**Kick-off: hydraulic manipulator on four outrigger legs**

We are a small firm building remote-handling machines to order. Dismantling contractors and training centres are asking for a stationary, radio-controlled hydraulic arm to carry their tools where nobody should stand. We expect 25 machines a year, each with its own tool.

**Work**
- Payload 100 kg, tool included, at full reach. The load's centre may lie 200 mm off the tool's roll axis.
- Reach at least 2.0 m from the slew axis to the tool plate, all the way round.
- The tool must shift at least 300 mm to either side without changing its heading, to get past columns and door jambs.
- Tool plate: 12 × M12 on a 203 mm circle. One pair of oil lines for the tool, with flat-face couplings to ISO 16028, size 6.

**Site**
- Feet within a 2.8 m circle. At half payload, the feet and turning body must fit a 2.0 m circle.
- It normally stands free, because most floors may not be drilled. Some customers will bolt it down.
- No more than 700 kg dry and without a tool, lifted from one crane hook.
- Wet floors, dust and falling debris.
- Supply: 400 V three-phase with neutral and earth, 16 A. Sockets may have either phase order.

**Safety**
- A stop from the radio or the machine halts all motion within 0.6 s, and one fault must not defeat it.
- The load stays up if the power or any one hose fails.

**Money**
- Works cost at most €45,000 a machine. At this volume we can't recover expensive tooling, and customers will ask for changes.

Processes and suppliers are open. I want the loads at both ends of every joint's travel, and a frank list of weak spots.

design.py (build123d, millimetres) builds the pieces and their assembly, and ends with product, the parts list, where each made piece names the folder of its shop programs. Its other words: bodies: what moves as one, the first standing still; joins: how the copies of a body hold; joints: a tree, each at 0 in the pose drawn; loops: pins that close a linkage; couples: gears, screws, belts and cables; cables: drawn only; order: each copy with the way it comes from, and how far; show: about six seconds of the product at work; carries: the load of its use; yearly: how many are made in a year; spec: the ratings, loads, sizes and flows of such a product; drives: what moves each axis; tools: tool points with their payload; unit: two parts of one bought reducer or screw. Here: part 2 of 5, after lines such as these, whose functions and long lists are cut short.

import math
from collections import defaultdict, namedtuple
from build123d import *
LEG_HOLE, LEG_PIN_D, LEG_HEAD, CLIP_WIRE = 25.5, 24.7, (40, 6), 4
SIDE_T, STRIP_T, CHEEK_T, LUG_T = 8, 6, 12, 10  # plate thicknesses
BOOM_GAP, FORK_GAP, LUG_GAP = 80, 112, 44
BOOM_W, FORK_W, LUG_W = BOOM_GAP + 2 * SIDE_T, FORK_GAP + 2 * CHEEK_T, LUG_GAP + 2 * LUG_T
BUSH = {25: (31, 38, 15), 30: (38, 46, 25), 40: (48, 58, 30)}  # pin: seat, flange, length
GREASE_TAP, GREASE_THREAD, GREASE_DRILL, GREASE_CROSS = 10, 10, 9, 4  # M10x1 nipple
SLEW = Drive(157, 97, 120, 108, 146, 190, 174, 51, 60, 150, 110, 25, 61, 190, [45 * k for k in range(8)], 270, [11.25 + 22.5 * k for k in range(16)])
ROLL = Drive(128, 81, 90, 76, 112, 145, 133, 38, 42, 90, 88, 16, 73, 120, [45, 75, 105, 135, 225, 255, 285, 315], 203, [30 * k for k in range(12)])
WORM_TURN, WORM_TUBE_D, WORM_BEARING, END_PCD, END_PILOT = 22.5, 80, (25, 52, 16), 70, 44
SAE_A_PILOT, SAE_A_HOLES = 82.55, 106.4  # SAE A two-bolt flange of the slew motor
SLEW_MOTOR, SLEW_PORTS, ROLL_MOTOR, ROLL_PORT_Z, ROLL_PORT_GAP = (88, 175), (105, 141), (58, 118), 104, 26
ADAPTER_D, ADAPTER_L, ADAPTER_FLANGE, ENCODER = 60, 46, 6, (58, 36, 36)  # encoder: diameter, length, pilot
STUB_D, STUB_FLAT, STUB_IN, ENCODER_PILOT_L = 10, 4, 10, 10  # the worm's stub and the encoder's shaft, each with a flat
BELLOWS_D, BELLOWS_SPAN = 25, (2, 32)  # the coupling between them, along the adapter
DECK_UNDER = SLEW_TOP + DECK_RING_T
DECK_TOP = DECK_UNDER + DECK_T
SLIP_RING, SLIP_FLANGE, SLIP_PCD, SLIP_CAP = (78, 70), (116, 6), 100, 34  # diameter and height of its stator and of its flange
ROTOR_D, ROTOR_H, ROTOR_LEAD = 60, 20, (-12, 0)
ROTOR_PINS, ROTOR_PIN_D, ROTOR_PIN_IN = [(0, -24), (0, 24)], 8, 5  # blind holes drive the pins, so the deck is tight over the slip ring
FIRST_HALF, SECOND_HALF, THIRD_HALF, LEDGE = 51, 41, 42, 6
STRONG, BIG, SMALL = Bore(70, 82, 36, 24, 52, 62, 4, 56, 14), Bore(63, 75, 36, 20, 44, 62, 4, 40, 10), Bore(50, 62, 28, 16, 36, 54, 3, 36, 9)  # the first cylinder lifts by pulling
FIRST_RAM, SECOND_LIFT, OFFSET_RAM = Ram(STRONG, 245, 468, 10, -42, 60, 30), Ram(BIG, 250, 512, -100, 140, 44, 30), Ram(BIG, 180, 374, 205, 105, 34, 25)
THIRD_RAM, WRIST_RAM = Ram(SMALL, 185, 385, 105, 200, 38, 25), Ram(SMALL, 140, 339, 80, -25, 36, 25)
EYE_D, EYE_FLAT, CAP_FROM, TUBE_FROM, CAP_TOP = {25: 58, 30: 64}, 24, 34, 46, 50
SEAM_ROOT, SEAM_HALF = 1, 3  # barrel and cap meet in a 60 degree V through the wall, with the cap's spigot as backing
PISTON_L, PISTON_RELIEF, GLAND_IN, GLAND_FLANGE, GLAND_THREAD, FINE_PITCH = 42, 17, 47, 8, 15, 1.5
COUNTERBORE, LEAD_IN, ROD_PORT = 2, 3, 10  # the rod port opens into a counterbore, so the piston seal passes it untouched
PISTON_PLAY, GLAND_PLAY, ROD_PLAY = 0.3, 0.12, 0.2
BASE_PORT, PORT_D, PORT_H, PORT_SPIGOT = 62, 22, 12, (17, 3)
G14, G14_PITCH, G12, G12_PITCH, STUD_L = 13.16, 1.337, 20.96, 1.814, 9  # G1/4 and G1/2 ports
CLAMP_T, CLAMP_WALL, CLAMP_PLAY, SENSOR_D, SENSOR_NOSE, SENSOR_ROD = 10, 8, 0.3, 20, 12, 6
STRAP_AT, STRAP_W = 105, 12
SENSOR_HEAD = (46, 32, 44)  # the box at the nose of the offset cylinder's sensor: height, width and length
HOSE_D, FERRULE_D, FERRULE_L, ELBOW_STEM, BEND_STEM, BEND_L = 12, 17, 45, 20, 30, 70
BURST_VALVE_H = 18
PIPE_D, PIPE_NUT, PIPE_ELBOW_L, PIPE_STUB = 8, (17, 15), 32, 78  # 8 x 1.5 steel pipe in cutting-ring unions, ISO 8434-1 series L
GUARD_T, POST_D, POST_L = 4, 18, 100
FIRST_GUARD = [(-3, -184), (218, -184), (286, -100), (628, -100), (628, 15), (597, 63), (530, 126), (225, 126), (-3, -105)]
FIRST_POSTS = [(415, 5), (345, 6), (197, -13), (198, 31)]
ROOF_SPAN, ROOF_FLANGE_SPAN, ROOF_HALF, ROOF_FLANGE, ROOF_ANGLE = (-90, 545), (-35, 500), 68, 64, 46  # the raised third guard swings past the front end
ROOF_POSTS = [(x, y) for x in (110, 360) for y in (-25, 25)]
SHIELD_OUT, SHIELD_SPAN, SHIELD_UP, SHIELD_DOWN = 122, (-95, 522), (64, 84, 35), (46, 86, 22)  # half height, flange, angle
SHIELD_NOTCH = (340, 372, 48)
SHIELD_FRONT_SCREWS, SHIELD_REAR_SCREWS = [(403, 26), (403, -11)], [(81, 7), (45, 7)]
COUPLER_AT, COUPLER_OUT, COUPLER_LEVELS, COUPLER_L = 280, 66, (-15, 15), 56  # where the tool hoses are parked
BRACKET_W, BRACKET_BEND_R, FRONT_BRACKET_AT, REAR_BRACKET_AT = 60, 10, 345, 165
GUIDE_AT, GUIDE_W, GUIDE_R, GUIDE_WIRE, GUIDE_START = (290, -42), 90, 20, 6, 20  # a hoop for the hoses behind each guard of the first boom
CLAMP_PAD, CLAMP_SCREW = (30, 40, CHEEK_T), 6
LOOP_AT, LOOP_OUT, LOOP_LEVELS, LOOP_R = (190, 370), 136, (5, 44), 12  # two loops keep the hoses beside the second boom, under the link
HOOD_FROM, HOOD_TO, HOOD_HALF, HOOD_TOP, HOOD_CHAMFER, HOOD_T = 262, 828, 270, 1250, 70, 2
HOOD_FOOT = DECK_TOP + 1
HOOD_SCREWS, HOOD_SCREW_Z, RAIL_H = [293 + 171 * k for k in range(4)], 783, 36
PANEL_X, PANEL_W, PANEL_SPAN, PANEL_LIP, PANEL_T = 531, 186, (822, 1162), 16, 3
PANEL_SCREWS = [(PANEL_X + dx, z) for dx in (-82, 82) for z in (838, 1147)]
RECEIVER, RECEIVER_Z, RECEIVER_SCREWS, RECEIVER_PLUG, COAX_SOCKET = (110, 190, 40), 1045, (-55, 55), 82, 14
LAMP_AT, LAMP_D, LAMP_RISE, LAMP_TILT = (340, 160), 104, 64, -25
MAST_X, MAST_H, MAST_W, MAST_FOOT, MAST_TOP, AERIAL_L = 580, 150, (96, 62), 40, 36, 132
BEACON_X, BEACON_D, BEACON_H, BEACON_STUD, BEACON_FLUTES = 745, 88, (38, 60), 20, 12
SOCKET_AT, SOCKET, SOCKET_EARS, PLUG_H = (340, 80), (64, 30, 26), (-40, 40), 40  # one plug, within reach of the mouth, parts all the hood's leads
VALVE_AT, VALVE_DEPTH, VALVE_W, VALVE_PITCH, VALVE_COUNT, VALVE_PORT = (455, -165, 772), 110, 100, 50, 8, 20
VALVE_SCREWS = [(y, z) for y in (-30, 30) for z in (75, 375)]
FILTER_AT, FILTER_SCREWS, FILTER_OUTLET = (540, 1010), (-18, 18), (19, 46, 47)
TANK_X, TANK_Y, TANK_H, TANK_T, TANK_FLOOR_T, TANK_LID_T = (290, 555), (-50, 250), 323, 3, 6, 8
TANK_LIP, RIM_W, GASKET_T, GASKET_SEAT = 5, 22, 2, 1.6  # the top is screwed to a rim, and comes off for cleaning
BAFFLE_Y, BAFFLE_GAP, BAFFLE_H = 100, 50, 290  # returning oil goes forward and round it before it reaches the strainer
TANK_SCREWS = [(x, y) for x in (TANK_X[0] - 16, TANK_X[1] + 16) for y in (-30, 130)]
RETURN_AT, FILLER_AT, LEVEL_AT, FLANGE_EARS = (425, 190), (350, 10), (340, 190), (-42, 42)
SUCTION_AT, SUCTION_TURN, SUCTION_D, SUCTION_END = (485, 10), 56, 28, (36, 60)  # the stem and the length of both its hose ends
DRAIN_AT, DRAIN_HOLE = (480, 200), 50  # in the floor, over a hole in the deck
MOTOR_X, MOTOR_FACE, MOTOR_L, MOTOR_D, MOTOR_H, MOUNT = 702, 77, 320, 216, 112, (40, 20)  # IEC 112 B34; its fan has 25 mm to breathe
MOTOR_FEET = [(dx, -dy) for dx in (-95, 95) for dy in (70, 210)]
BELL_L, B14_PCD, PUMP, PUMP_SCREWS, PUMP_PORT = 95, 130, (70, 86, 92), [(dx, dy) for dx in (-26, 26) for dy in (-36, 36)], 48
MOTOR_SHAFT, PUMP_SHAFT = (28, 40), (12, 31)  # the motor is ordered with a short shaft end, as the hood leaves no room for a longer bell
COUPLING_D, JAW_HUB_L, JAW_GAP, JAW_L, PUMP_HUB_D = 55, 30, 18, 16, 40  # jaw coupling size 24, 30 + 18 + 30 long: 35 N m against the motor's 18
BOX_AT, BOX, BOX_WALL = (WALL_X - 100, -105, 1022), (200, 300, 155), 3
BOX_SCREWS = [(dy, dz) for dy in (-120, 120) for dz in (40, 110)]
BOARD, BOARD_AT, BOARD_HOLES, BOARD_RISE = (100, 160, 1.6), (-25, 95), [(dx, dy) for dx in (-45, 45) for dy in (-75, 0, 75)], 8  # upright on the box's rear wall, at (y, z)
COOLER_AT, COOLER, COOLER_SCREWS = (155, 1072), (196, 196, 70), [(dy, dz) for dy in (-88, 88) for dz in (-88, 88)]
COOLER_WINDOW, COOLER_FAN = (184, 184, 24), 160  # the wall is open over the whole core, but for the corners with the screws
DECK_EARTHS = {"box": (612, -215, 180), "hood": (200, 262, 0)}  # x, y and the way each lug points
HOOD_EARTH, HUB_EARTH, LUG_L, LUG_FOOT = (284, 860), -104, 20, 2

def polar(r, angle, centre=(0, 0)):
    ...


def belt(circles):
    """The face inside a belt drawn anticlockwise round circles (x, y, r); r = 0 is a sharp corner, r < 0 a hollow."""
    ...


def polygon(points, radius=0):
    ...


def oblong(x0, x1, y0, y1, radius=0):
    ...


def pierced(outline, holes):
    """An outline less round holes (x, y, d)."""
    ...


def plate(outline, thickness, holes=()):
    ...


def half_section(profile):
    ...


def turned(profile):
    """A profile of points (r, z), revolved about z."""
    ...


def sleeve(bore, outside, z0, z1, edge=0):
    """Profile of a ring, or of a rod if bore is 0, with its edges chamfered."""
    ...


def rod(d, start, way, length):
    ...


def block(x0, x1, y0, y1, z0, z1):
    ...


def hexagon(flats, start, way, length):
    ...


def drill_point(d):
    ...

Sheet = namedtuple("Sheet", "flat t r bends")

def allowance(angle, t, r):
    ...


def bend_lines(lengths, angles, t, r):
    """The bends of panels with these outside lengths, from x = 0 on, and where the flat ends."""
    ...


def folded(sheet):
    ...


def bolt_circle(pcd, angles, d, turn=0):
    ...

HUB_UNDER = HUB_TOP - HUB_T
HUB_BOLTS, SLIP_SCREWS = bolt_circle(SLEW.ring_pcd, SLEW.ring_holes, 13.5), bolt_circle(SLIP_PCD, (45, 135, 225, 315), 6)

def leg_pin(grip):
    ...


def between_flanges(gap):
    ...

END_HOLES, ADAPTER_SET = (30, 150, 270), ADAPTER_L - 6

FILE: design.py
# ================================================================ cylinders
def eye_profile(d, gap):
    half = between_flanges(gap) / 2
    return sleeve(BUSH[d][0], EYE_D[d], -half, half, 1)


def eye(d, gap):
    """Cross tube about z, with a flat toward +x for the rod or the cap."""
    with BuildPart() as piece:
        revolve(half_section(eye_profile(d, gap)), Axis.Z)
        split(bisect_by=Plane.YZ.offset(EYE_FLAT), keep=Keep.BOTTOM)
    return piece.part


def make_strong_eye():
    return eye(30, BOOM_GAP)


def make_wide_eye():
    return eye(25, BOOM_GAP)


def make_narrow_eye():
    return eye(25, LUG_GAP)


def cap_profile(size):
    """The whole neck is the bevel for the eye's weld."""
    spigot, R, neck = size.bore / 2 - 0.15, size.tube / 2, size.neck / 2
    return [(0, EYE_FLAT), (neck - (CAP_FROM - EYE_FLAT), EYE_FLAT), (neck, CAP_FROM), (R - 2, CAP_FROM), (R, CAP_FROM + 2), (R, TUBE_FROM - SEAM_HALF), (size.bore / 2 + SEAM_ROOT, TUBE_FROM),
            (spigot, TUBE_FROM), (spigot, CAP_TOP - 1), (spigot - 1, CAP_TOP), (0, CAP_TOP)]


def make_cap_70():
    return turned(cap_profile(STRONG))


def make_cap_63():
    return turned(cap_profile(BIG))


def make_cap_50():
    return turned(cap_profile(SMALL))


def gland_from(ram):
    return CAP_TOP + PISTON_L + ram.stroke


def tube_end(ram):
    return gland_from(ram) + GLAND_IN


def ports(ram):
    return BASE_PORT, gland_from(ram) + ROD_PORT


def gland_seat(size):
    return size.bore + COUNTERBORE


def gland_thread(size):
    return gland_seat(size) + 3


def barrel_profile(ram):
    r, R, end, seat, major = ram.size.bore / 2, ram.size.tube / 2, tube_end(ram), gland_seat(ram.size) / 2, gland_thread(ram.size) / 2
    minor, thread_to = major - 0.54 * FINE_PITCH, end - GLAND_THREAD
    return [(r, TUBE_FROM), (r + SEAM_ROOT, TUBE_FROM), (R, TUBE_FROM + SEAM_HALF), (R, end), (major, end), (major, thread_to), (minor, thread_to), (minor, thread_to - 1), (seat, thread_to - 3),
            (seat, gland_from(ram) + LEAD_IN / 2), (r, gland_from(ram) - LEAD_IN / 2)]


def barrel(ram):
    with BuildPart() as tube:
        revolve(half_section(barrel_profile(ram)), Axis.Z)
        for z in ports(ram):
            add(rod(PORT_SPIGOT[0], (0, 0, z), (1, 0, 0), ram.size.tube), mode=Mode.SUBTRACT)
    return tube.part


def make_first_barrel():
    return barrel(FIRST_RAM)


def make_second_barrel():
    return barrel(SECOND_LIFT)


def make_offset_barrel():
    return barrel(OFFSET_RAM)


def make_third_barrel():
    return barrel(THIRD_RAM)


def make_wrist_barrel():
    return barrel(WRIST_RAM)


def port_profile(thread, d, spigot):
    """Weld-on port: its shoulder at z = 0."""
    r = spigot / 2 - 0.1
    return [(thread / 2, -PORT_SPIGOT[1]), (r, -PORT_SPIGOT[1]), (r, 0), (d / 2, 0), (d / 2, PORT_H), (thread / 2, PORT_H)]


PORT_PROFILE, TANK_SPIGOT = port_profile(G14, PORT_D, PORT_SPIGOT[0]), 28
TANK_PORT_PROFILE = port_profile(G12, 36, TANK_SPIGOT)


def make_port():
    return turned(PORT_PROFILE)


def make_tank_port():
    return turned(TANK_PORT_PROFILE)


# Seal grooves (from, width, depth), from the piston's base end or the gland's nose: ISO 7425 on the piston, ISO 6195 B for the wiper.
# The rod seal's is to ISO 5597 on the thick rods; on the thin ones it is shallower, so that the seal folds in through the bore
GUIDE_GROOVE, PISTON_GROOVE, GLAND_GROOVE, ROD_GROOVE, WIPER_RECESS = (20, 8, 1.55), (34, 4.2, 5.5), (20, 5.6, 2.4), (32, 6.3), (7, 5)
BACK_UP_T = 1.4  # a ring behind the gland's O-ring closes the gap
NUT_SEAT, SPIGOT_GROOVE, THREAD_RELIEF = 27, (34, 2.65, 1.5), (3.15, 1.2)


def grooved(r, root, start, width):
    return [(r, start), (root, start), (root, start + width), (r, start + width)]


def piston_profile(size):
    R, bore, pocket = (size.bore - PISTON_PLAY) / 2, size.thread / 2, size.pocket / 2
    relief = size.bore / 2 - 4
    grooves = [p for start, width, depth in (GUIDE_GROOVE, PISTON_GROOVE) for p in grooved(R, size.bore / 2 - depth, start, width)]
    return [(pocket, 0), (relief - 0.5, 0), (relief, 0.5), (relief, PISTON_RELIEF - 1), (R, PISTON_RELIEF), *grooves, (R, PISTON_L - 0.5), (R - 0.5, PISTON_L),
            (bore + 1, PISTON_L), (bore, PISTON_L - 2), (bore, NUT_SEAT), (pocket, NUT_SEAT)]


def make_piston_70():
    return turned(piston_profile(STRONG))


def make_piston_63():
    return turned(piston_profile(BIG))


def make_piston_50():
    return turned(piston_profile(SMALL))


def gland_profile(size):
    land, major, R, bore = (gland_seat(size) - GLAND_PLAY) / 2, gland_thread(size) / 2, size.tube / 2, (size.rod + ROD_PLAY) / 2
    nose, top, relief, wiper = size.bore / 2 - 4, GLAND_IN + GLAND_FLANGE, major - THREAD_RELIEF[1], size.rod / 2 + WIPER_RECESS[1]
    thread_from = GLAND_IN - GLAND_THREAD + 1
    return [(bore + 0.8, 0), (nose - 0.5, 0), (nose, 0.5), (nose, 15), (land - 0.5, 15), (land, 16.5), *grooved(land, gland_seat(size) / 2 - GLAND_GROOVE[2], *GLAND_GROOVE[:2]),
            (land, thread_from), (major, thread_from + major - land), *grooved(major, relief, GLAND_IN - THREAD_RELIEF[0], THREAD_RELIEF[0])[:3], (R, GLAND_IN), (R, top - 1), (R - 1, top),
            (wiper, top), (wiper, top - WIPER_RECESS[0]), (bore, top - WIPER_RECESS[0]), *grooved(bore, size.rod / 2 + size.seal, *ROD_GROOVE)[::-1], (bore, 1.5)]


SPANNER_HOLE = (5, 5)  # diameter, depth


def spanner_radius(size):
    return size.tube / 2 - 6.5


def gland(size):
    d, depth = SPANNER_HOLE
    top = GLAND_IN + GLAND_FLANGE
    hole = turned([(0, top), (d / 2, top), (d / 2, top - depth), (0, top - depth - drill_point(d))])
    with BuildPart() as piece:
        revolve(half_section(gland_profile(size)), Axis.Z)
        with PolarLocations(spanner_radius(size), 2):
            add(hole, mode=Mode.SUBTRACT)
    return piece.part


def make_gland_70():
    return gland(STRONG)


def make_gland_63():
    return gland(BIG)


def make_gland_50():
    return gland(SMALL)


def rod_profile(ram):
    """z = 0 is the base end of the piston."""
    size = ram.size
    R, major, spigot, top = size.rod / 2, size.thread / 2, size.thread / 2 - 0.03, ram.closed - CAP_TOP - EYE_FLAT
    return [(0, 1), (major - 1.2, 1), (major, 2.2), (major, NUT_SEAT + 2), (spigot, NUT_SEAT + 2), *grooved(spigot, major - SPIGOT_GROOVE[2], *SPIGOT_GROOVE[:2]), (spigot, PISTON_L),
            (R - 1, PISTON_L), (R, PISTON_L + 3), (R, top - size.bevel), (R - size.bevel, top), (0, top)]


def make_first_rod():
    return turned(rod_profile(FIRST_RAM))


def make_second_rod():
    return turned(rod_profile(SECOND_LIFT))


def make_offset_rod():
    return turned(rod_profile(OFFSET_RAM))


def make_third_rod():
    return turned(rod_profile(THIRD_RAM))


def make_wrist_rod():
    return turned(rod_profile(WRIST_RAM))


def sensor_clamp(grips, size, thread):
    """A ring with a set screw on one side and a tapped arm for the sensor on the other."""
    outside = grips / 2 + CLAMP_WALL
    with BuildPart() as clamp:
        extrude(pierced(belt([(0, 0, outside), (size.sensor, 0, thread / 2 + 6)]), [(0, 0, grips + CLAMP_PLAY), (size.sensor, 0, thread)]), CLAMP_T, dir=(0, 0, 1))
        add(rod(6, (0, 0, CLAMP_T / 2), (-1, 0, 0), outside + 1), mode=Mode.SUBTRACT)
    return clamp.part


def make_barrel_clamp_70():
    return sensor_clamp(STRONG.tube, STRONG, SENSOR_NOSE)


def make_barrel_clamp_63():
    return sensor_clamp(BIG.tube, BIG, SENSOR_NOSE)


def make_barrel_clamp_50():
    return sensor_clamp(SMALL.tube, SMALL, SENSOR_NOSE)


def make_rod_clamp_36():
    return sensor_clamp(BIG.rod, BIG, SENSOR_ROD)


def make_rod_clamp_28():
    return sensor_clamp(SMALL.rod, SMALL, SENSOR_ROD)


# ================================================================ guards and hose supports
POST_TAP, POST_DRILL = 16, 21
POST_PROFILE = [(0, 0), (POST_D / 2, 0), (POST_D / 2, POST_L - 0.5), (POST_D / 2 - 0.5, POST_L), (4, POST_L), (4, POST_L - POST_TAP), (3.4, POST_L - POST_TAP), (3.4, POST_L - POST_DRILL),
                (0, POST_L - POST_DRILL - drill_point(6.8))]


def make_guard_post():
    return turned(POST_PROFILE)


def hoop(corners, radius):
    """Bent rod that sets out along x."""
    with BuildPart() as piece:
        with BuildLine():
            FilletPolyline(*corners, radius=radius)
        with BuildSketch(Plane((*corners[0], 0), z_dir=(1, 0, 0))):
            Circle(GUIDE_WIRE / 2)
        sweep()
    return piece.part


GUIDE_CORNERS = [(GUIDE_START, 0), (-GUIDE_W / 2, 0), (-GUIDE_W / 2, GUIDE_W), (GUIDE_W / 2, GUIDE_W), (GUIDE_W / 2, -GUIDE_WIRE / 2)]
LOOP_CORNERS = [(SECOND_HALF - LEDGE, LOOP_LEVELS[0]), (LOOP_OUT, LOOP_LEVELS[0]), (LOOP_OUT, LOOP_LEVELS[1]), (SECOND_HALF, LOOP_LEVELS[1])]


def make_hose_guide():
    """The side along x and the free end are both welded to the boom."""
    return hoop(GUIDE_CORNERS, GUIDE_R)


def make_hose_loop():
    """x from the second boom's middle toward the far side, y down; one end is welded to the strip and one to the lower plate's edge."""
    return hoop(LOOP_CORNERS, LOOP_R)


def make_clamp_pad():
    length, width, t = CLAMP_PAD
    return plate(oblong(-length / 2, length / 2, -width / 2, width / 2, 3), t, [(0, 0, CLAMP_SCREW)])


def make_first_guard():
    return plate(polygon(FIRST_GUARD, 8), GUARD_T, [(*p, 9) for p in FIRST_POSTS])


def second_guard():
    """x across the boom, y along it; the flanges fold down."""
    (bend,), end = bend_lines((ROOF_HALF, ROOF_FLANGE), (-ROOF_ANGLE,), GUARD_T, GUARD_T)
    root = bend[0] + allowance(ROOF_ANGLE, GUARD_T, GUARD_T) / 2 + 1
    side = [(root, ROOF_SPAN[0]), (end, ROOF_FLANGE_SPAN[0]), (end, ROOF_FLANGE_SPAN[1]), (root, ROOF_SPAN[1])]
    flat = pierced(polygon(side + [(-x, y) for x, y in side[::-1]]), [(y, x, 9) for x, y in ROOF_POSTS])
    return Sheet(flat, GUARD_T, GUARD_T, [bend, (-bend[0], bend[1])])


def make_second_guard():
    return folded(second_guard())


def third_guard():
    """x downward across the boom, y along it, z inward; the upper flange is cut back where the rocker swings."""
    (up,), top = bend_lines(SHIELD_UP[:2], SHIELD_UP[2:], GUARD_T, GUARD_T)
    (down,), bottom = bend_lines(SHIELD_DOWN[:2], SHIELD_DOWN[2:], GUARD_T, GUARD_T)
    upper, lower = -up[0] - 3, down[0] + 3
    rear, front = SHIELD_SPAN
    short = -up[0] - SHIELD_NOTCH[2]
    outline = [(upper, rear), (lower, rear), (bottom, rear + 52), (bottom, front - 70), (lower, front), (upper, front),
               (short, front - 16), (short, SHIELD_NOTCH[1]), (-top, SHIELD_NOTCH[0]), (-top, rear + 52)]
    flat = pierced(polygon(outline), [(-y, x, 9) for x, y in SHIELD_FRONT_SCREWS + SHIELD_REAR_SCREWS])
    return Sheet(flat, GUARD_T, GUARD_T, [down, (-up[0], up[1])])


def make_third_guard():
    return folded(third_guard())


BRACKET_LEG = SHIELD_OUT - GUARD_T - BOOM_W / 2


def guard_bracket(screws, foot):
    """An angle welded edge-on to the boom at x = foot; x runs from the first screw toward that leg, and z toward the boom."""
    way = math.copysign(1, foot - screws[0][0])
    holes = [(way * (x - screws[0][0]), way * y, 8) for x, y in screws]
    bends, end = bend_lines((abs(foot - screws[0][0]), BRACKET_LEG), (90,), SIDE_T, BRACKET_BEND_R)
    middle = way * 5
    return Sheet(pierced(oblong(min(x for x, _, _ in holes) - 14, end, middle - BRACKET_W / 2, middle + BRACKET_W / 2), holes), SIDE_T, BRACKET_BEND_R, bends)


def make_coupler_bracket():
    return plate(belt([(0, BRACKET_W / 2, 0), (0, -BRACKET_W / 2, 0), *[(COUPLER_OUT, y, 15) for y in COUPLER_LEVELS]]), SIDE_T, [(COUPLER_OUT, y, G14) for y in COUPLER_LEVELS])


def make_front_guard_bracket():
    return folded(guard_bracket(SHIELD_FRONT_SCREWS, FRONT_BRACKET_AT))


def make_rear_guard_bracket():
    return folded(guard_bracket(SHIELD_REAR_SCREWS, REAR_BRACKET_AT))


# ================================================================ hood and tank
LAMPS = [(LAMP_AT[0], side * LAMP_AT[1]) for side in (-1, 1)]
MAST_SCREWS = [(MAST_X + dx, MAST_FOOT - 14) for dx in (-30, 30)]
MAST_LEAD, RECEIVER_LEAD = (MAST_X, -MAST_TOP / 2), (PANEL_X, RECEIVER_Z + RECEIVER_PLUG)
LAMP_LEADS, GROMMET_HOLE = [(x + 48, y) for x, y in LAMPS], 10
SOCKET_SCREWS = [(SOCKET_AT[0] + dx, SOCKET_AT[1]) for dx in SOCKET_EARS]


def hood():
    """x across the roof toward the near side, y the product's x; the roof's underside is z = 0."""
    side = HOOD_TOP - HOOD_CHAMFER - HOOD_FOOT
    bends, end = bend_lines((HOOD_HALF - HOOD_CHAMFER, HOOD_CHAMFER * math.sqrt(2), side), (-45, -45), HOOD_T, HOOD_T)
    walls = [(x, HOOD_SCREW_Z, 9) for x in HOOD_SCREWS] + [(x, z, 5.5) for x, z in PANEL_SCREWS]
    far_wall = [(PANEL_X, RECEIVER_Z + dz, 5.5) for dz in RECEIVER_SCREWS] + [(*RECEIVER_LEAD, 22), (*HOOD_EARTH, 5.5)]
    roof = [(*p, 8.5) for p in LAMPS] + [(*p, GROMMET_HOLE) for p in LAMP_LEADS] + [(*p, 5.5) for p in MAST_SCREWS + SOCKET_SCREWS] + [(BEACON_X, 0, 12.5)]
    holes = [(hand * (end - z + HOOD_FOOT), x, d) for hand, some in ((1, walls), (-1, walls + far_wall)) for x, z, d in some] + [(-y, x, d) for x, y, d in roof]
    return Sheet(pierced(oblong(-end, end, HOOD_FROM, HOOD_TO), holes), HOOD_T, HOOD_T, bends + [(-x, a) for x, a in bends])


def make_hood():
    return folded(hood())


def side_panel():
    """Plain panel on the hood's side: x downward from the level of the radio receiver's middle, z outward, with a ledge at the bottom."""
    bends, end = bend_lines((RECEIVER_Z - PANEL_SPAN[0], PANEL_LIP), (90,), PANEL_T, PANEL_T)
    holes = [(RECEIVER_Z - z, x - PANEL_X, 5.5) for x, z in PANEL_SCREWS]
    return Sheet(pierced(oblong(RECEIVER_Z - PANEL_SPAN[1], end, -PANEL_W / 2, PANEL_W / 2), holes), PANEL_T, PANEL_T, bends)


def receiver_panel():
    flat, t, r, bends = side_panel()
    return Sheet(pierced(flat, [(-RECEIVER_PLUG, 0, 22), *[(dz, 0, 5.5) for dz in RECEIVER_SCREWS]]), t, r, bends)


def make_side_panel():
    return folded(side_panel())


def make_receiver_panel():
    return folded(receiver_panel())


def mast():
    """x upward from the web's middle; the foot folds to one side and the top to the other."""
    (top,), tip = bend_lines((MAST_H / 2, MAST_TOP), (90,), PANEL_T, PANEL_T)
    (foot,), toe = bend_lines((MAST_H / 2, MAST_FOOT + PANEL_T), (-90,), PANEL_T, PANEL_T)
    side = [(-toe, MAST_W[0] / 2), (-foot[0] + 5, MAST_W[0] / 2), (top[0] - 5, MAST_W[1] / 2), (tip, MAST_W[1] / 2)]
    holes = [(tip - MAST_TOP / 2, 0, 10.5), *[(-toe + MAST_FOOT - y, x - MAST_X, 5.5) for x, y in MAST_SCREWS]]
    return Sheet(pierced(polygon(side + [(x, -y) for x, y in side[::-1]]), holes), PANEL_T, PANEL_T, [top, (-foot[0], foot[1])])


def make_mast():
    return folded(mast())


TANK_FLOOR = DECK_TOP + TANK_FLOOR_T
TANK_RIM = TANK_FLOOR + TANK_H
TANK_TOP = TANK_RIM + TANK_LID_T + GASKET_SEAT + TANK_LID_T
TANK_MID = (sum(TANK_X) / 2, sum(TANK_Y) / 2)
TANK_SIZE = (TANK_X[1] - TANK_X[0], TANK_Y[1] - TANK_Y[0])
SUCTION_Y = MOTOR_FACE + BELL_L + PUMP_PORT
FLANGE_SCREWS = [polar(ear, turn + 90, at) for at, turn in ((RETURN_AT, 0), (SUCTION_AT, SUCTION_TURN)) for ear in FLANGE_EARS]
RIM_SCREWS = [(TANK_MID[0] + (TANK_SIZE[0] - RIM_W) * i / 6, TANK_MID[1] + (TANK_SIZE[1] - RIM_W) * k / 6) for i in (-3, -1, 1, 3) for k in (-3, -1, 1, 3) if 3 in (abs(i), abs(k))]


def tank_wall():
    """Half of the tank's wall: x along an end from its middle, then round the corner; y upward, z inward."""
    bends, end = bend_lines((TANK_SIZE[1] / 2, TANK_SIZE[0] - TANK_T), (90,), TANK_T, TANK_T)
    return Sheet(oblong(-TANK_SIZE[1] / 2, end, 0, TANK_H), TANK_T, TANK_T, bends)


def make_tank_wall():
    return folded(tank_wall())


def make_tank_baffle():
    """x as the product's, y upward."""
    return plate(oblong(TANK_X[0] + TANK_T + BAFFLE_GAP, TANK_X[1] - TANK_T, 0, BAFFLE_H), TANK_T)


def tank_outline(grown):
    return oblong(TANK_X[0] - grown, TANK_X[1] + grown, TANK_Y[0] - grown, TANK_Y[1] + grown, 8)


def make_tank_floor():
    return plate(oblong(TANK_X[0] - 30, TANK_X[1] + 30, TANK_Y[0] - TANK_LIP, TANK_Y[1] + TANK_LIP, 8), TANK_FLOOR_T, [(*DRAIN_AT, TANK_SPIGOT), *[(*p, 11) for p in TANK_SCREWS]])


def tank_frame(thickness, hole):
    with BuildPart() as frame:
        with BuildSketch():
            add(pierced(tank_outline(TANK_LIP), [(*p, hole) for p in RIM_SCREWS]))
            add(tank_outline(-RIM_W), mode=Mode.SUBTRACT)
        extrude(amount=thickness)
    return frame.part


def make_tank_rim():
    return tank_frame(TANK_LID_T, 6)


def make_tank_gasket():
    return tank_frame(GASKET_T, 7)


def make_tank_top():
    holes = [(*RETURN_AT, 60), (*SUCTION_AT, 60), *[(*p, 8) for p in FLANGE_SCREWS], (*FILLER_AT, 24), (*LEVEL_AT, 20), *[(*p, 7) for p in RIM_SCREWS]]
    return plate(tank_outline(TANK_LIP), TANK_LID_T, holes)


def make_controller_board():
    return plate(oblong(-BOARD[0] / 2, BOARD[0] / 2, -BOARD[1] / 2, BOARD[1] / 2), BOARD[2], [(*p, 3.2) for p in BOARD_HOLES])


# ================================================================ bought parts
X, Y, Z = Vector(1, 0, 0), Vector(0, 1, 0), Vector(0, 0, 1)
COARSE = {3: 0.5, 4: 0.7, 5: 0.8, 6: 1, 8: 1.25, 10: 1.5, 12: 1.75}
SOCKET_HEAD = {3: (5.5, 2.5), 4: (7, 3), 5: (8.5, 4), 6: (10, 5), 8: (13, 6), 10: (16, 8), 12: (18, 10)}  # head, key
BUTTON_HEAD = {5: (9.5, 2.75, 3), 6: (10.5, 3.3, 4), 8: (14, 4.4, 5), 10: (17.5, 5.5, 6)}  # head, height, key
# Lock nuts: across flats, height of the hexagon, whole height. Up to M12 with a nylon ring, above it all metal.
NUT = {5: (8, 4.7, 6.2), 8: (13, 6.8, 9.2), 10: (16, 8.4, 11.4), 12: (18, 10.8, 14.4), 16: (24, 12, 16.4), 20: (30, 15, 20.3), 24: (36, 18, 23.9)}


def unit(solids, hollows=()):
    with BuildPart() as piece:
        add(solids)
        if hollows:
            add(hollows, mode=Mode.SUBTRACT)
    return piece.part

def make_screw(standard, d, length):
    shank = rod(d, (0, 0, 0), -Z, length)
    if standard == "ISO4017":
        return unit([shank, hexagon(NUT[d][0], (0, 0, 0), Z, 0.66 * d)])
    if standard == "ISO4026":
        return unit([shank], [hexagon(d / 2, (0, 0, 0), -Z, d / 2)])
    if standard == "ISO7380":
        head, height, key = BUTTON_HEAD[d]
        dome = turned([(0, 0), (head / 2, 0), (head / 2, 0.15 * height), (0.38 * head, 0.68 * height), (0.22 * head, height), (0, height)])
        return unit([shank, dome], [hexagon(key, (0, 0, height), -Z, 0.6 * height)])
    head, key = SOCKET_HEAD[d]
    return unit([shank, rod(head, (0, 0, 0), Z, d)], [hexagon(key, (0, 0, d), -Z, d / 2)])


def make_nut(d):
    flats, hexagon_h, height = NUT[d]
    return unit([hexagon(flats, (0, 0, 0), Z, hexagon_h), rod(0.9 * flats, (0, 0, 0), Z, height)], [rod(d, (0, 0, 0), Z, height)])


def make_thin_nut(d):
    return unit([hexagon(NUT[d][0], (0, 0, 0), Z, d / 2)], [rod(d, (0, 0, 0), Z, d / 2)])


def make_ring(bore, outside, height):
    return turned(sleeve(bore, outside, 0, height))


def make_o_ring(bore, cord):
    with BuildPart() as ring:
        Torus((bore + cord) / 2, cord / 2)
    return ring.part


def make_lock_pin(grip):
    """Hitch pin with a drop handle, which hangs toward -y."""
    head, level = 12, -7
    with BuildPart() as handle:
        with BuildLine(Plane.XY.offset(level)):
            FilletPolyline((12, 0), (52, 0), (52, -52), (-52, -52), (-52, 0), (-12, 0), radius=22)
        with BuildSketch(Plane((12, 0, level), z_dir=X)):
            Circle(2.5)
        sweep()
    return unit([leg_pin(grip), rod(LEG_HEAD[0] - 2, (0, 0, -1), -Z, head - 1), handle.part])


def make_clip():
    """R-clip: the straight leg runs along y through the pin, the bowed leg presses on it."""
    bow = LEG_PIN_D / 2 + CLIP_WIRE / 2 - 0.3
    with BuildPart() as clip:
        with BuildLine():
            FilletPolyline((0, -34), (0, 62), (26, 62), (26, 36), (7, 22), (bow, 8), (bow, -8), (7, -20), (14, -34), radius=6)
        with BuildSketch(Plane((0, -34, 0), z_dir=Y)):
            Circle(CLIP_WIRE / 2)
        sweep()
    return clip.part


def make_nipple():
    return unit([rod(GREASE_TAP, (0, 0, 0), -Z, 6), hexagon(11, (0, 0, 0), Z, 3), turned([(0, 3), (2.4, 3), (2.4, 5), (3.2, 6.5), (2.2, 9), (0, 9)])])


# Worm slew drives: the housing's back is z = 0, and the worm lies along y, with the motor at its +y end.
def worm_point(drive, y):
    return Vector(drive.centres, y, drive.worm_z)


def worm_radius(drive):
    return drive.centres - drive.wheel - 0.3


def motor_seat(drive):
    return Plane(worm_point(drive, drive.motor_end), x_dir=X, z_dir=Y)


def adapter_seat(drive):
    return Plane(worm_point(drive, -drive.encoder_end), x_dir=-Z if drive is SLEW else -X, z_dir=-Y)


def end_taps(seat):
    return [(seat.from_local_coords(polar(END_PCD / 2, a)), -seat.z_dir, 5) for a in END_HOLES]


def housing_taps(drive):
    """Tapped holes as (mouth, way in, size)."""
    motor = [(worm_point(drive, drive.motor_end) + X * side * SAE_A_HOLES / 2, -Y, 10) for side in (-1, 1)] if drive is SLEW else end_taps(motor_seat(drive))
    return [(Vector(x, y, 0), Z, 12) for x, y, _ in bolt_circle(drive.back_pcd, drive.back_holes, 12)] + motor + end_taps(adapter_seat(drive))


def ring_taps(drive):
    return [(Vector(x, y, drive.height), -Z, 12) for x, y, _ in bolt_circle(drive.ring_pcd, drive.ring_holes, 12)]


WORM_NIPPLES = [(worm_point(ROLL, y) + X * (WORM_TUBE_D / 2 + 1), -X, GREASE_TAP) for y in (-62, 0, 62)]


def tapped(taps):
    return [rod(d, mouth, way, 2 * d) for mouth, way, d in taps]


def sae_flange(thickness):
    return plate(belt([(-SAE_A_HOLES / 2, 0, 13), (0, 0, 45), (SAE_A_HOLES / 2, 0, 13), (0, 0, 45)]), thickness)


def make_drive_housing(drive):
    r, rim, top = drive.r, drive.height - 14, drive.height - 26
    shell = turned([(drive.bore / 2, 0), (r - 4, 0), (r, 4), (r, rim), (drive.bore / 2, rim)])
    room = turned([(drive.race, 18), (drive.wheel + 2, 18), (drive.wheel + 2, rim), (0, rim), (0, top), (drive.race, top)])
    length, start = drive.motor_end + drive.encoder_end, worm_point(drive, -drive.encoder_end)
    tube = [rod(WORM_TUBE_D - 6, start, Y, length), rod(WORM_TUBE_D, start, Y, 30), rod(WORM_TUBE_D, worm_point(drive, drive.motor_end), -Y, 36)]
    seat = drive.bearing_at + WORM_BEARING[2]
    bores = [rod(END_PILOT, start, Y, length), rod(WORM_BEARING[1], worm_point(drive, -seat), Y, 2 * seat), rod(2 * worm_radius(drive) + 2, worm_point(drive, -drive.bearing_at), Y, 2 * drive.bearing_at)]
    if drive is SLEW:
        tube.append(Plane(worm_point(drive, drive.motor_end), x_dir=X, z_dir=-Y) * sae_flange(22))
        bores.append(rod(SAE_A_PILOT, worm_point(drive, drive.motor_end), -Y, 8))
    else:
        tube += [rod(16, mouth, way, 10) for mouth, way, _ in WORM_NIPPLES]
        bores += [rod(d, mouth, way, 8) for mouth, way, d in WORM_NIPPLES]
    return unit([shell, *tube], [room, rod(2 * r - 7, (0, 0, rim), Z, drive.height), *bores, *tapped(housing_taps(drive))])


def make_drive_ring(drive):
    """Worm wheel, outer race and output flange in one."""
    top, race = drive.height, drive.race + 0.1
    profile = [(race, 18.5), (drive.wheel, 18.5), (drive.wheel, top - 13.5), (drive.r - 4, top - 13.5), (drive.r - 4, top - 1), (drive.r - 5, top), (drive.ring_bore / 2, top),
               (drive.ring_bore / 2, top - 25.9), (race, top - 25.9)]
    return unit([turned(profile)], tapped(ring_taps(drive)))


def keyed_shaft(d, start, way, length, play=0):
    key = Plane(start, x_dir=X, z_dir=way) * block(0, d / 2 + 2 + play, -d / 7 - play, d / 7 + play, 0, length)
    return rod(d + 2 * play, start, way, length).fuse(key)


def stub_flat(start, end):
    return block(STUB_FLAT, STUB_D, -STUB_D, STUB_D, start, end)


def make_worm(drive):
    """About y through the origin; the keyed socket takes the motor's shaft, and the stub turns the encoder's coupling."""
    at, (journal, _, width) = drive.bearing_at, WORM_BEARING
    mouth, stub = drive.motor_end - 10, drive.encoder_end + BELLOWS_SPAN[0] + STUB_IN
    flat = Pos(-worm_point(drive, 0)) * Location(adapter_seat(drive)) * stub_flat(*BELLOWS_SPAN)
    body = [rod(2 * worm_radius(drive), (0, 4 - at, 0), Y, 2 * at - 8), rod(journal + 6, (0, -at, 0), Y, 2 * at), rod(journal, (0, -at - width, 0), Y, 2 * (at + width)),
            rod(drive.shaft + 11, (0, at + width, 0), Y, mouth - at - width), rod(STUB_D, (0, 0, 0), -Y, stub)]
    return unit(body, [keyed_shaft(drive.shaft, (0, mouth, 0), -Y, 21, 0.02), flat])


def make_motor_shaft(drive):
    """z = 0 at the motor's flange; the motor lies above."""
    return unit([keyed_shaft(drive.shaft, (0, 0, -10), -Z, 20), rod(drive.shaft, (0, 0, -10), Z, 50), rod(drive.shaft + 14, (0, 0, 20), Z, 30)])


def shaft_room(drive):
    return [rod(drive.shaft + 0.1, (0, 0, -10), Z, 50), rod(drive.shaft + 14.1, (0, 0, 19.9), Z, 30.2)]


SLEW_PORT_TAPS = [(Vector(0, SLEW_MOTOR[0] / 2, s), -Y, G14) for s in SLEW_PORTS]
ROLL_PORT_TAPS = [(Vector(side * ROLL_PORT_GAP / 2, ROLL_MOTOR[0] / 2 + 14, ROLL_PORT_Z), -Y, G14) for side in (-1, 1)]


def port_holes(taps):
    return [rod(d, mouth, way, STUD_L + 3) for mouth, way, d in taps]


def make_slew_motor():
    d, length = SLEW_MOTOR
    body = [sae_flange(14), rod(SAE_A_PILOT - 0.05, (0, 0, 0), -Z, 6), rod(68, (0, 0, 0), Z, 80), rod(d - 4, (0, 0, 70), Z, length - 70), block(-20, 20, 0, d / 2, 84, 162),
            *[hexagon(13, (*polar(31, a), length), Z, 7) for a in range(0, 360, 60)]]
    return unit(body, [*shaft_room(SLEW), *port_holes(SLEW_PORT_TAPS), *[rod(11, (side * SAE_A_HOLES / 2, 0, 0), Z, 14) for side in (-1, 1)]])


def make_roll_motor():
    d, length = ROLL_MOTOR
    body = [rod(WORM_TUBE_D, (0, 0, 0), Z, 6), rod(END_PILOT - 0.05, (0, 0, 0), -Z, 3), rod(d, (0, 0, 0), Z, length), rod(d + 2, (0, 0, length), -Z, 26),
            block(-24, 24, 0, d / 2 + 14, ROLL_PORT_Z - 12, ROLL_PORT_Z + 12)]
    return unit(body, [*shaft_room(ROLL), *port_holes(ROLL_PORT_TAPS), *[rod(d, (x, y, 0), Z, 6) for x, y, d in bolt_circle(END_PCD, END_HOLES, 5.5)]])


def encoder_shaft(play=0):
    """z = 0 at the adapter's outer face."""
    return [rod(STUB_D + play, (0, 0, 0), -Z, ADAPTER_L - BELLOWS_SPAN[1] + STUB_IN), rod(STUB_D + 6 + play, (0, 0, -play), Z, 12 + 2 * play)]


def make_encoder():
    d, length, pilot = ENCODER
    return unit([turned(sleeve(0, d, 0, length, 3)), rod(pilot - 0.06, (0, 0, 0), -Z, ENCODER_PILOT_L), rod(12, (0, 0, length / 2), Y, d / 2 + 14)], encoder_shaft(0.1))


def make_encoder_hub():
    return unit(encoder_shaft(), [stub_flat(-ADAPTER_L, BELLOWS_SPAN[1] - ADAPTER_L)])


def make_bellows_coupling():
    first, last = BELLOWS_SPAN
    ends = [(first, first + STUB_IN), (last - STUB_IN, last)]
    body = [turned(sleeve(0, BELLOWS_D, *end, 0.5)) for end in ends] + [turned(sleeve(BELLOWS_D - 6, BELLOWS_D - 3, first, last))]
    return unit(body, [rod(STUB_D, (0, 0, first), Z, last - first).cut(stub_flat(first, last))])


SLIP_TOP, SLIP_GLAND, SLIP_EARTH = SLIP_RING[1], -SLIP_CAP - 24, (-SLIP_RING[0] / 2 - 10, 0, -20)


def slip_rotor(play=0):
    return [rod(ROTOR_D - 20 + play, (0, 0, 0), Z, SLIP_TOP), rod(ROTOR_D + play, (0, 0, -10 - play), Z, 60 + 2 * play)]


def make_slip_ring():
    """The flange's face is z = 0; the cable's gland points down, and the earth stud toward -x."""
    (d, height), (flange, t) = SLIP_RING, SLIP_FLANGE
    body = [turned(sleeve(0, d, -SLIP_CAP, height, 2)), rod(flange, (0, 0, 0), -Z, t), hexagon(SUPPLY_D + 13, (0, 0, SLIP_GLAND), Z, 24), hexagon(10, SLIP_EARTH, X, 12)]
    return unit(body, [*slip_rotor(0.1), *[rod(6.6, (x, y, 0), -Z, t) for x, y, _ in SLIP_SCREWS]])


def make_slip_rotor():
    top = SLIP_TOP + ROTOR_H
    pins = [Pos(*p) * turned(sleeve(0, ROTOR_PIN_D, top - 2, DECK_UNDER + ROTOR_PIN_IN - HUB_UNDER, 1)) for p in ROTOR_PINS]
    return unit([*slip_rotor(), rod(ROTOR_D - 20, (0, 0, SLIP_TOP), Z, 1), turned(sleeve(0, ROTOR_D, SLIP_TOP + 1, top, 1)), *pins])


def make_burst_valve():
    return unit([rod(G14, (0, 0, 0), -Z, STUD_L), hexagon(19, (0, 0, 0), Z, BURST_VALVE_H)], port_holes(BURST_TAPS))


BURST_TAPS = [(Z * BURST_VALVE_H, -Z, G14)]


def make_fitting(stem, angle, length):
    """G1/4 hose end: the stud below z = 0, the ferrule bent by angle toward +x."""
    knee, way = Vector(0, 0, stem), Vector(math.sin(math.radians(angle)), 0, math.cos(math.radians(angle)))
    return unit([rod(G14, (0, 0, 0), -Z, STUD_L), hexagon(19, (0, 0, 0), Z, 9), rod(11, (0, 0, 0), Z, stem), Pos(knee) * Solid.make_sphere(7.5, angle1=-90), rod(11, knee, way, length),
                 rod(FERRULE_D, knee + way * length, -way, 30)])


def pipe_nut(mouth):
    """The nut over a cutting ring; the pipe leaves toward +x."""
    flats, length = PIPE_NUT
    return Plane((mouth, 0, ELBOW_STEM), x_dir=Z, z_dir=-X) * hexagon(flats, (0, 0, 0), Z, length)


def make_pipe_elbow():
    """Its lock nut sets it in line with the holding valve, which is then slid on to the pipe and bolted down."""
    knee = Vector(0, 0, ELBOW_STEM)
    body = [rod(G14, (0, 0, 0), -Z, STUD_L), hexagon(19, (0, 0, 0), Z, 8), rod(12, (0, 0, 0), Z, ELBOW_STEM), Pos(knee) * Solid.make_sphere(7.5, angle1=-90), rod(14, knee, X, PIPE_ELBOW_L)]
    return unit([*body, pipe_nut(PIPE_ELBOW_L)])


def make_coupler():
    return unit([rod(G14, (0, 0, 0), -Z, STUD_L), hexagon(19, (0, 0, 0), Z, 8), turned(sleeve(0, 24, 8, 34, 2)), rod(FERRULE_D, (0, 0, 0), Z, COUPLER_L)])


def make_spacer():
    return unit([rod(8, (0, 0, 0), -Z, 10), hexagon(13, (0, 0, 0), Z, POST_L)], [rod(8, (0, 0, POST_L), -Z, POST_TAP)])


VALVE_STUB = 88
VALVE_HOSES = (-19, 19)


def make_holding_valve():
    """Double counterbalance valve on a banjo bolt; toward +x two hose ends, and between them the union of the pipe to the base port."""
    stubs = [rod(FERRULE_D, (VALVE_STUB, y, ELBOW_STEM), -X, 30) for y in VALVE_HOSES] + [rod(14, (PIPE_STUB, 0, ELBOW_STEM), -X, 20), pipe_nut(PIPE_STUB)]
    caps = [hexagon(19, (-14, y, 17), -X, 6) for y in (-15, 15)]
    return unit([block(-14, 60, -28, 28, 0, 32), rod(G14, (0, 0, 0), -Z, STUD_L), hexagon(19, (0, 0, 32), Z, 6), *caps, *stubs])


def sensor_length(ram):
    return ram.stroke + 45


def make_sensor(ram):
    """Linear position sensor: its threaded nose above z = 0, its plug at the far end."""
    length = sensor_length(ram)
    return unit([rod(SENSOR_NOSE, (0, 0, 0), Z, CLAMP_T), rod(SENSOR_D, (0, 0, 0), -Z, length), rod(12, (0, 0, -length), -Z, 12)], [rod(SENSOR_ROD + 0.1, (0, 0, CLAMP_T), -Z, length + 5)])


def make_sensor_head():
    """Behind the sensor's nose; its cover lies toward +x."""
    height, width, length = SENSOR_HEAD
    top = height - width / 2
    box = Pos(0, 0, -length) * plate(oblong(-width / 2, top - 2, -width / 2, width / 2, 3), length)
    return unit([box, block(top - 2, top, 4 - width / 2, width / 2 - 4, 2 - length, -2)], [rod(SENSOR_D, (0, 0, 0), -Z, length)])


def make_sensor_strap(size):
    """A saddle between the barrel and the sensor's far end, and a strap round both."""
    return plate(belt([(0, 0, size.tube / 2 + 1), (size.sensor, 0, SENSOR_D / 2 + 1)]), STRAP_W, [(0, 0, size.tube), (size.sensor, 0, SENSOR_D)])


def barrel_clamp_at(ram):
    return tube_end(ram) - CLAMP_T - 4


def make_sensor_rod(ram):
    """z = 0 at its threaded end."""
    return unit([rod(SENSOR_ROD, (0, 0, 0), -Z, ram.closed - ram.clamp - barrel_clamp_at(ram) + ram.stroke + 30)])


VALVE_H, SLEW_ROW = VALVE_COUNT * VALVE_PITCH, VALVE_COUNT - 1
VALVE_ROWS = [(k + 0.5) * VALVE_PITCH for k in range(VALVE_COUNT)]
VALVE_TAPS = [(Vector(-VALVE_DEPTH, side * VALVE_PORT, z), X, G14) for z in VALVE_ROWS for side in (-1, 1)]
VALVE_BACK_TAPS = [(Vector(0, y, z), -X, 8) for y, z in VALVE_SCREWS]
INLET_Z, INLET_STUB, VALVE_PLUG = VALVE_H + 17, 30, (-5, 77, VALVE_ROWS[-1])
GAUGE_TAP, GAUGE_L = (Vector(-20, VALVE_W / 2, INLET_Z), -Y, G14), 62


def make_valve_bank():
    """Eight proportional sections under an inlet section. The back is x = 0."""
    half = VALVE_W / 2
    body = [block(4 - VALVE_DEPTH, 0, 4 - half, half - 4, 0, VALVE_H), block(-VALVE_DEPTH + 10, 0, -half, half, VALVE_H, VALVE_H + 34)]
    for z in VALVE_ROWS:
        body += [block(-VALVE_DEPTH, 0, -half, half, z - 23, z + 23), rod(38, (-75, -half, z), -Y, 34), hexagon(19, (-75, -half - 34, z), -Y, 6), block(-95, -25, half, half + 42, z - 20, z + 20)]
    body += [rod(21, (0, side * 25, INLET_Z), X, INLET_STUB) for side in (-1, 1)] + [rod(20, VALVE_PLUG, -X, 20)]
    return unit(body, port_holes([*VALVE_TAPS, GAUGE_TAP]) + tapped(VALVE_BACK_TAPS))


def make_pressure_sensor():
    return unit([rod(G14, (0, 0, 0), -Z, STUD_L), hexagon(22, (0, 0, 0), Z, 10), rod(21, (0, 0, 0), Z, GAUGE_L - 12), rod(12, (0, 0, 0), Z, GAUGE_L)])


FILTER_TAPS = [(Vector(dx, 0, 0), Y, 8) for dx in FILTER_SCREWS]


def make_pressure_filter():
    """Its back is y = 0; the inlet points to +y and the outlet up."""
    return unit([block(-30, 30, 0, 62, -22, 22), rod(54, (0, 32, -22), -Z, 130), hexagon(24, (0, 32, -152), -Z, 10), rod(21, (0, 62, 0), Y, 25), rod(21, FILTER_OUTLET, -Z, 25)], tapped(FILTER_TAPS))


def tank_top_flange():
    return plate(belt([(0, FLANGE_EARS[0], 10), (0, 0, 36), (0, FLANGE_EARS[1], 10), (0, 0, 36)]), 8, [(0, y, 9) for y in FLANGE_EARS])


def make_return_filter():
    return unit([tank_top_flange(), rod(64, (0, 0, 0), Z, 62), hexagon(24, (0, 0, 62), Z, 8), rod(58, (0, 0, 0), -Z, 130), rod(24, (0, 0, -130), -Z, 110), rod(21, (0, 0, 40), X, 62)])


def make_filler():
    return unit([rod(24, (0, 0, 0), -Z, 12), hexagon(32, (0, 0, 0), Z, 8), turned(sleeve(0, 56, 8, 44, 4))])


def make_level_switch():
    return unit([rod(20, (0, 0, 0), -Z, 10), hexagon(27, (0, 0, 0), Z, 10), rod(12, (0, 0, 10), Z, 14), rod(8, (0, 0, 0), -Z, 150), rod(17, (0, 0, -110), -Z, 25)])


def make_drain_plug():
    return unit([rod(G12, (0, 0, 0), -Z, PORT_H), hexagon(27, (0, 0, 0), Z, 8)])


def suction_end():
    """Elbow, swivel nut and ferrule, toward +x."""
    stem, length = SUCTION_END
    return [rod(20, (0, 0, 0), Z, stem), Pos(0, 0, stem) * Solid.make_sphere(13, angle1=-90), rod(20, (0, 0, stem), X, length), hexagon(27, (14, 0, stem), X, 12),
            rod(SUCTION_D + 4, (length, 0, stem), -X, 30)]


def make_suction_fitting():
    return unit([tank_top_flange(), *suction_end(), rod(22, (0, 0, 0), -Z, 220), rod(50, (0, 0, -220), -Z, 80)])


def make_suction_elbow():
    return unit([rod(G12, (0, 0, 0), -Z, PORT_H), hexagon(27, (0, 0, 0), Z, 10), *suction_end()])


MOTOR_TAPS = [(Vector(x, 0, z), -Y, 8) for x, z, _ in bolt_circle(B14_PCD, (45, 135, 225, 315), 8)]
TERMINAL_BOX = (-140, -60, -225, -135, 5, 85)


def make_electric_motor():
    """About y, the flange at y = 0; the terminal box faces forward."""
    fins = [Rot(0, a, 0) * block(0, MOTOR_D / 2, -235, -30, -2, 2) for a in range(-210, 31, 15)]
    body = [rod(160, (0, 0, 0), -Y, 14), rod(110, (0, 0, 0), Y, 3), rod(MOTOR_D - 30, (0, -14, 0), -Y, 230), Rot(90, 0, 0) * turned(sleeve(0, MOTOR_D, 235, MOTOR_L, 14)), *fins,
            keyed_shaft(MOTOR_SHAFT[0], (0, 0, 0), Y, MOTOR_SHAFT[1]), block(*TERMINAL_BOX), block(-115, 115, -232, -48, -MOTOR_H, 12 - MOTOR_H), block(-55, 55, -232, -48, -MOTOR_H, -60)]
    return unit(body, [*tapped(MOTOR_TAPS), *[rod(12, (x, y, -MOTOR_H), Z, 12) for x, y in MOTOR_FEET]])


BELL_TAPS = [(Vector(x, BELL_L, z), -Y, 6) for x, z in PUMP_SCREWS]


MOTOR_HUB, PUMP_HUB = MOTOR_SHAFT[1] - JAW_HUB_L, MOTOR_SHAFT[1] + JAW_GAP  # where each hub begins, along y from the motor's flange
MOTOR_HUB_SET, PUMP_HUB_SET, BELL_WINDOW = MOTOR_HUB + 10, PUMP_HUB + 14, 14


def make_bell_housing():
    """Its wall is recessed for the pump's hub, and a key reaches that hub's set screw through a window."""
    recess, wall = PUMP_HUB_D / 2 + 2, BELL_L - 14
    shell = Rot(-90, 0, 0) * turned([(55.05, 0), (80, 0), (80, 12), (56, 12), (56, BELL_L), (16, BELL_L), (16, BELL_L - 5), (recess, BELL_L - 5), (recess, wall), (48, wall), (48, 4), (55.05, 4)])
    return unit([shell], [*tapped(BELL_TAPS), *[rod(9, mouth, Y, 12) for mouth, _, _ in MOTOR_TAPS], rod(BELL_WINDOW, (0, PUMP_HUB_SET, 0), -Z, 60)])


def jaws(start, turn):
    jaw = Plane((0, start, 0), x_dir=X, z_dir=Y) * plate(polygon([(16, -3), (26.5, -7), (26.5, 7), (16, 3)]), JAW_L)
    return [Rot(0, turn + 90 * k, 0) * jaw for k in range(4)]


def hub_set_screw(at, outside, shaft):
    """Its hole, as (mouth, way in, size), and the place of a screw 10 long whose tip bears on the shaft."""
    return (Vector(0, at, -outside / 2), Z, 5), Plane((0, at, -shaft / 2 - 10), z_dir=-Z)


HUB_SET_SCREWS = {"motor": hub_set_screw(MOTOR_HUB_SET, COUPLING_D, MOTOR_SHAFT[0]), "pump": hub_set_screw(PUMP_HUB_SET, PUMP_HUB_D, PUMP_SHAFT[0])}


def hub_holes(name, start, shaft):
    (mouth, way, d), _ = HUB_SET_SCREWS[name]
    return [keyed_shaft(shaft, (0, start, 0), Y, JAW_HUB_L, 0.02), rod(d, mouth, way, -mouth.Z)]


def make_coupling():
    """The motor's hub, about y from the motor's flange."""
    return unit([rod(COUPLING_D, (0, MOTOR_HUB, 0), Y, JAW_HUB_L), *jaws(MOTOR_SHAFT[1], 0)], hub_holes("motor", MOTOR_HUB, MOTOR_SHAFT[0]))


def make_pump_hub():
    body = [rod(COUPLING_D, (0, PUMP_HUB, 0), Y, 6), rod(PUMP_HUB_D, (0, PUMP_HUB, 0), Y, JAW_HUB_L), *jaws(PUMP_HUB - JAW_L, 45)]
    return unit(body, hub_holes("pump", PUMP_HUB, PUMP_SHAFT[0]))


def make_spider():
    """Pips on its faces keep it between the hubs."""
    start, width = PUMP_HUB - JAW_L, 2 * JAW_L - JAW_GAP
    pips = [Rot(0, 22.5 + 90 * k, 0) * rod(3, (22, MOTOR_SHAFT[1], 0), Y, JAW_GAP) for k in range(4)]
    return unit([rod(COUPLING_D - 3, (0, start, 0), Y, width), *pips], [rod(27, (0, start, 0), Y, width), *jaws(MOTOR_SHAFT[1], 0), *jaws(start, 45)])


PUMP_INLET = Vector(2 - PUMP[0] / 2, PUMP_PORT, 0)


def make_pump():
    """Group 1 gear pump about y, its flange at y = 0; the inlet points to -x and the outlet up."""
    w, h, length = PUMP
    body = [block(-w / 2, w / 2, 0, 14, -h / 2, h / 2), block(-w / 2 + 2, w / 2 - 2, 14, length, -28, 28), rod(31.9, (0, 0, 0), -Y, 6), keyed_shaft(PUMP_SHAFT[0], (0, 0, 0), -Y, PUMP_SHAFT[1]),
            rod(21, (0, PUMP_PORT, 0), Z, 50)]
    return unit(body, [rod(G12, PUMP_INLET, X, PORT_H + 3), *[rod(6.6, (x, 0, z), Y, 14) for x, z in PUMP_SCREWS]])


def make_rubber_mount():
    return unit([rod(MOUNT[0], (0, 0, 0), Z, MOUNT[1]), rod(10, (0, 0, MOUNT[1]), Z, 28)], [rod(10, (0, 0, 0), Z, 12)])


COOLER_TAPS = [(Vector(0, y, z), -X, 6) for y, z in COOLER_SCREWS]
COOLER_PORTS = [(-COOLER[2] - 25, y, 77) for y in (-75, 35)]


def make_cooler():
    """Its back is x = 0; the fan sits in front."""
    w, h, depth = COOLER
    body = [block(-depth, 0, -w / 2, w / 2, -h / 2, h / 2), rod(COOLER_FAN, (-depth, 0, -16), -X, 30), *[rod(21, p, X, 25) for p in COOLER_PORTS]]
    return unit(body, tapped(COOLER_TAPS))


# Control box: the middle of its floor is the origin. Glands stand in the front wall, as (y, z, cable)
SUPPLY_D, HOOD_LEAD_D, SIGNAL_D, BUS_D, EARTH_D, CLEAT_H = 14, 8, 5, 4.5, 4, 10
BOX_GLANDS = {"supply": (-14, 46, SUPPLY_D), "motor": (-56, 46, 12), "valves": (-52, 120, 12), "fan": (6, 108, SIGNAL_D), "hood": (46, 108, HOOD_LEAD_D),
              **{name: (22 * k - 18, 136, SIGNAL_D) for k, name in enumerate(("sensors", "level", "stop"))}}
BOARD_PLUGS = {"valves": (0, -40), "contactor": (-41, 11), "fan": (-41, 25), "hood": (-41, 50), "sensors": (41, 14), "level": (41, 30), "stop": (41, 50), "safety": (-18, 70), "power": (22, 70)}
BOX_FLOOR, RAIL_X, RAIL_L, RAIL = 10, -12, 290, (35, 27, 7.5, 1)  # top-hat rail EN 60715: across the flanges, across the web, depth, sheet
RAIL_TOP, RAIL_SCREWS, RAIL_SEAT = BOX_FLOOR + RAIL[2], (-125, 0, 125), 4
# What is clipped to the rail, from its near end on, in catalogue sizes: the gap before it, its width, height and depth, and the depth at its terminals
Gear = namedtuple("Gear", "gap width height depth shoulder")
END_STOP = Gear(0, 6, 45, 35, 35)
SWITCHGEAR = {"Contactor": Gear(0, 90, 77, 92, 62), "Breaker": Gear(0, 45, 89, 78, 52), "Phase relay": Gear(0, 35, 90, 66, 44), "Terminal block": Gear(0, 37, 56, 46, 46),
              "Safety relay": Gear(0, 22.5, 99, 118, 92), "Power supply": Gear(5, 39, 124, 121, 121)}
GEAR_FROM = END_STOP.width + 1 - RAIL_L / 2
GEAR_AT = {name: GEAR_FROM + sum(g.gap + g.width for g in list(SWITCHGEAR.values())[:k + 1]) - gear.width / 2 for k, (name, gear) in enumerate(SWITCHGEAR.items())}
END_STOPS = (GEAR_FROM - END_STOP.width / 2, GEAR_FROM + sum(g.gap + g.width for g in SWITCHGEAR.values()) + END_STOP.width / 2)
EARTH_STUD = (-BOX[0] / 2 - 12, DECK_EARTHS["box"][1] - BOX_AT[1], 22)
LID_SCREWS = [(sx * (BOX[0] / 2 - 8), sy * (BOX[1] / 2 - 8)) for sx in (-1, 1) for sy in (-1, 1)]
BOARD_SEAT = Plane((BOX[0] / 2 - BOX_WALL - BOARD_RISE, *BOARD_AT), x_dir=Z, z_dir=-X)
BOARD_TAPS = [(BOARD_SEAT.from_local_coords(p), X, 3) for p in BOARD_HOLES]
FLOOR_TAPS = [(Vector(RAIL_X, y, BOX_FLOOR), -Z, 4) for y in RAIL_SCREWS]
LID_TAPS = [(Vector(x, y, BOX[2]), -Z, 4) for x, y in LID_SCREWS]
WALL_TAPS = [(Vector(BOX[0] / 2, dy, dz), -X, 6) for dy, dz in BOX_SCREWS]


def make_control_box():
    x, y, wall = BOX[0] / 2, BOX[1] / 2, BOX_WALL
    tray = block(-x, x, -y, y, 0, BOX[2]).cut(block(wall - x, x - wall, wall - y, y - wall, BOX_FLOOR, BOX[2]))
    posts = [rod(7, mouth, way, BOARD_RISE) for mouth, way, _ in BOARD_TAPS] + [rod(13, mouth, way, 20) for mouth, way, _ in LID_TAPS + WALL_TAPS]
    glands = [hexagon(d + 10, (-x, gy, gz), -X, 12) for gy, gz, d in BOX_GLANDS.values()]
    holes = [rod(d + 0.4, (-x - 12, gy, gz), X, 12 + wall) for gy, gz, d in BOX_GLANDS.values()]
    return unit([tray, *posts, *glands, hexagon(10, EARTH_STUD, X, 12)], holes + tapped(BOARD_TAPS + FLOOR_TAPS + LID_TAPS + WALL_TAPS))


def make_box_lid():
    return plate(oblong(-BOX[0] / 2, BOX[0] / 2, -BOX[1] / 2, BOX[1] / 2), BOX_WALL, [(*p, 4.5) for p in LID_SCREWS])


def across(width, length, z0, z1):
    return block(-width / 2, width / 2, -length / 2, length / 2, z0, z1)


def make_din_rail():
    """Along y; the flanges' faces are z = 0."""
    flanges, web, depth, t = RAIL
    return unit([across(flanges, RAIL_L, -t, 0), across(web, RAIL_L, -depth, 0)], [across(web - 2 * t, RAIL_L, t - depth, 0), *[rod(4.5, (0, y, -depth), Z, t) for y in RAIL_SCREWS]])


def make_switchgear(gear):
    """It lies on the rail at z = 0, and its spring foot hooks under both flanges."""
    flanges, _, _, t = RAIL
    body = [across(gear.height, gear.width, -RAIL_SEAT, gear.shoulder - RAIL_SEAT), across(45, gear.width, 0, gear.depth - RAIL_SEAT)]
    return unit(body, [across(flanges, gear.width, -t, 0), across(flanges - 1.2, gear.width, -RAIL_SEAT, 0)])


def make_earth_lug():
    """Ring terminal; its barrel points along +x."""
    return unit([plate(belt([(0, 0, 6), (LUG_L - 8, 0, 2)]), LUG_FOOT), rod(6, (LUG_L, 0, 3.1), -X, 10)], [rod(6.4, (0, 0, 0), Z, LUG_FOOT)])
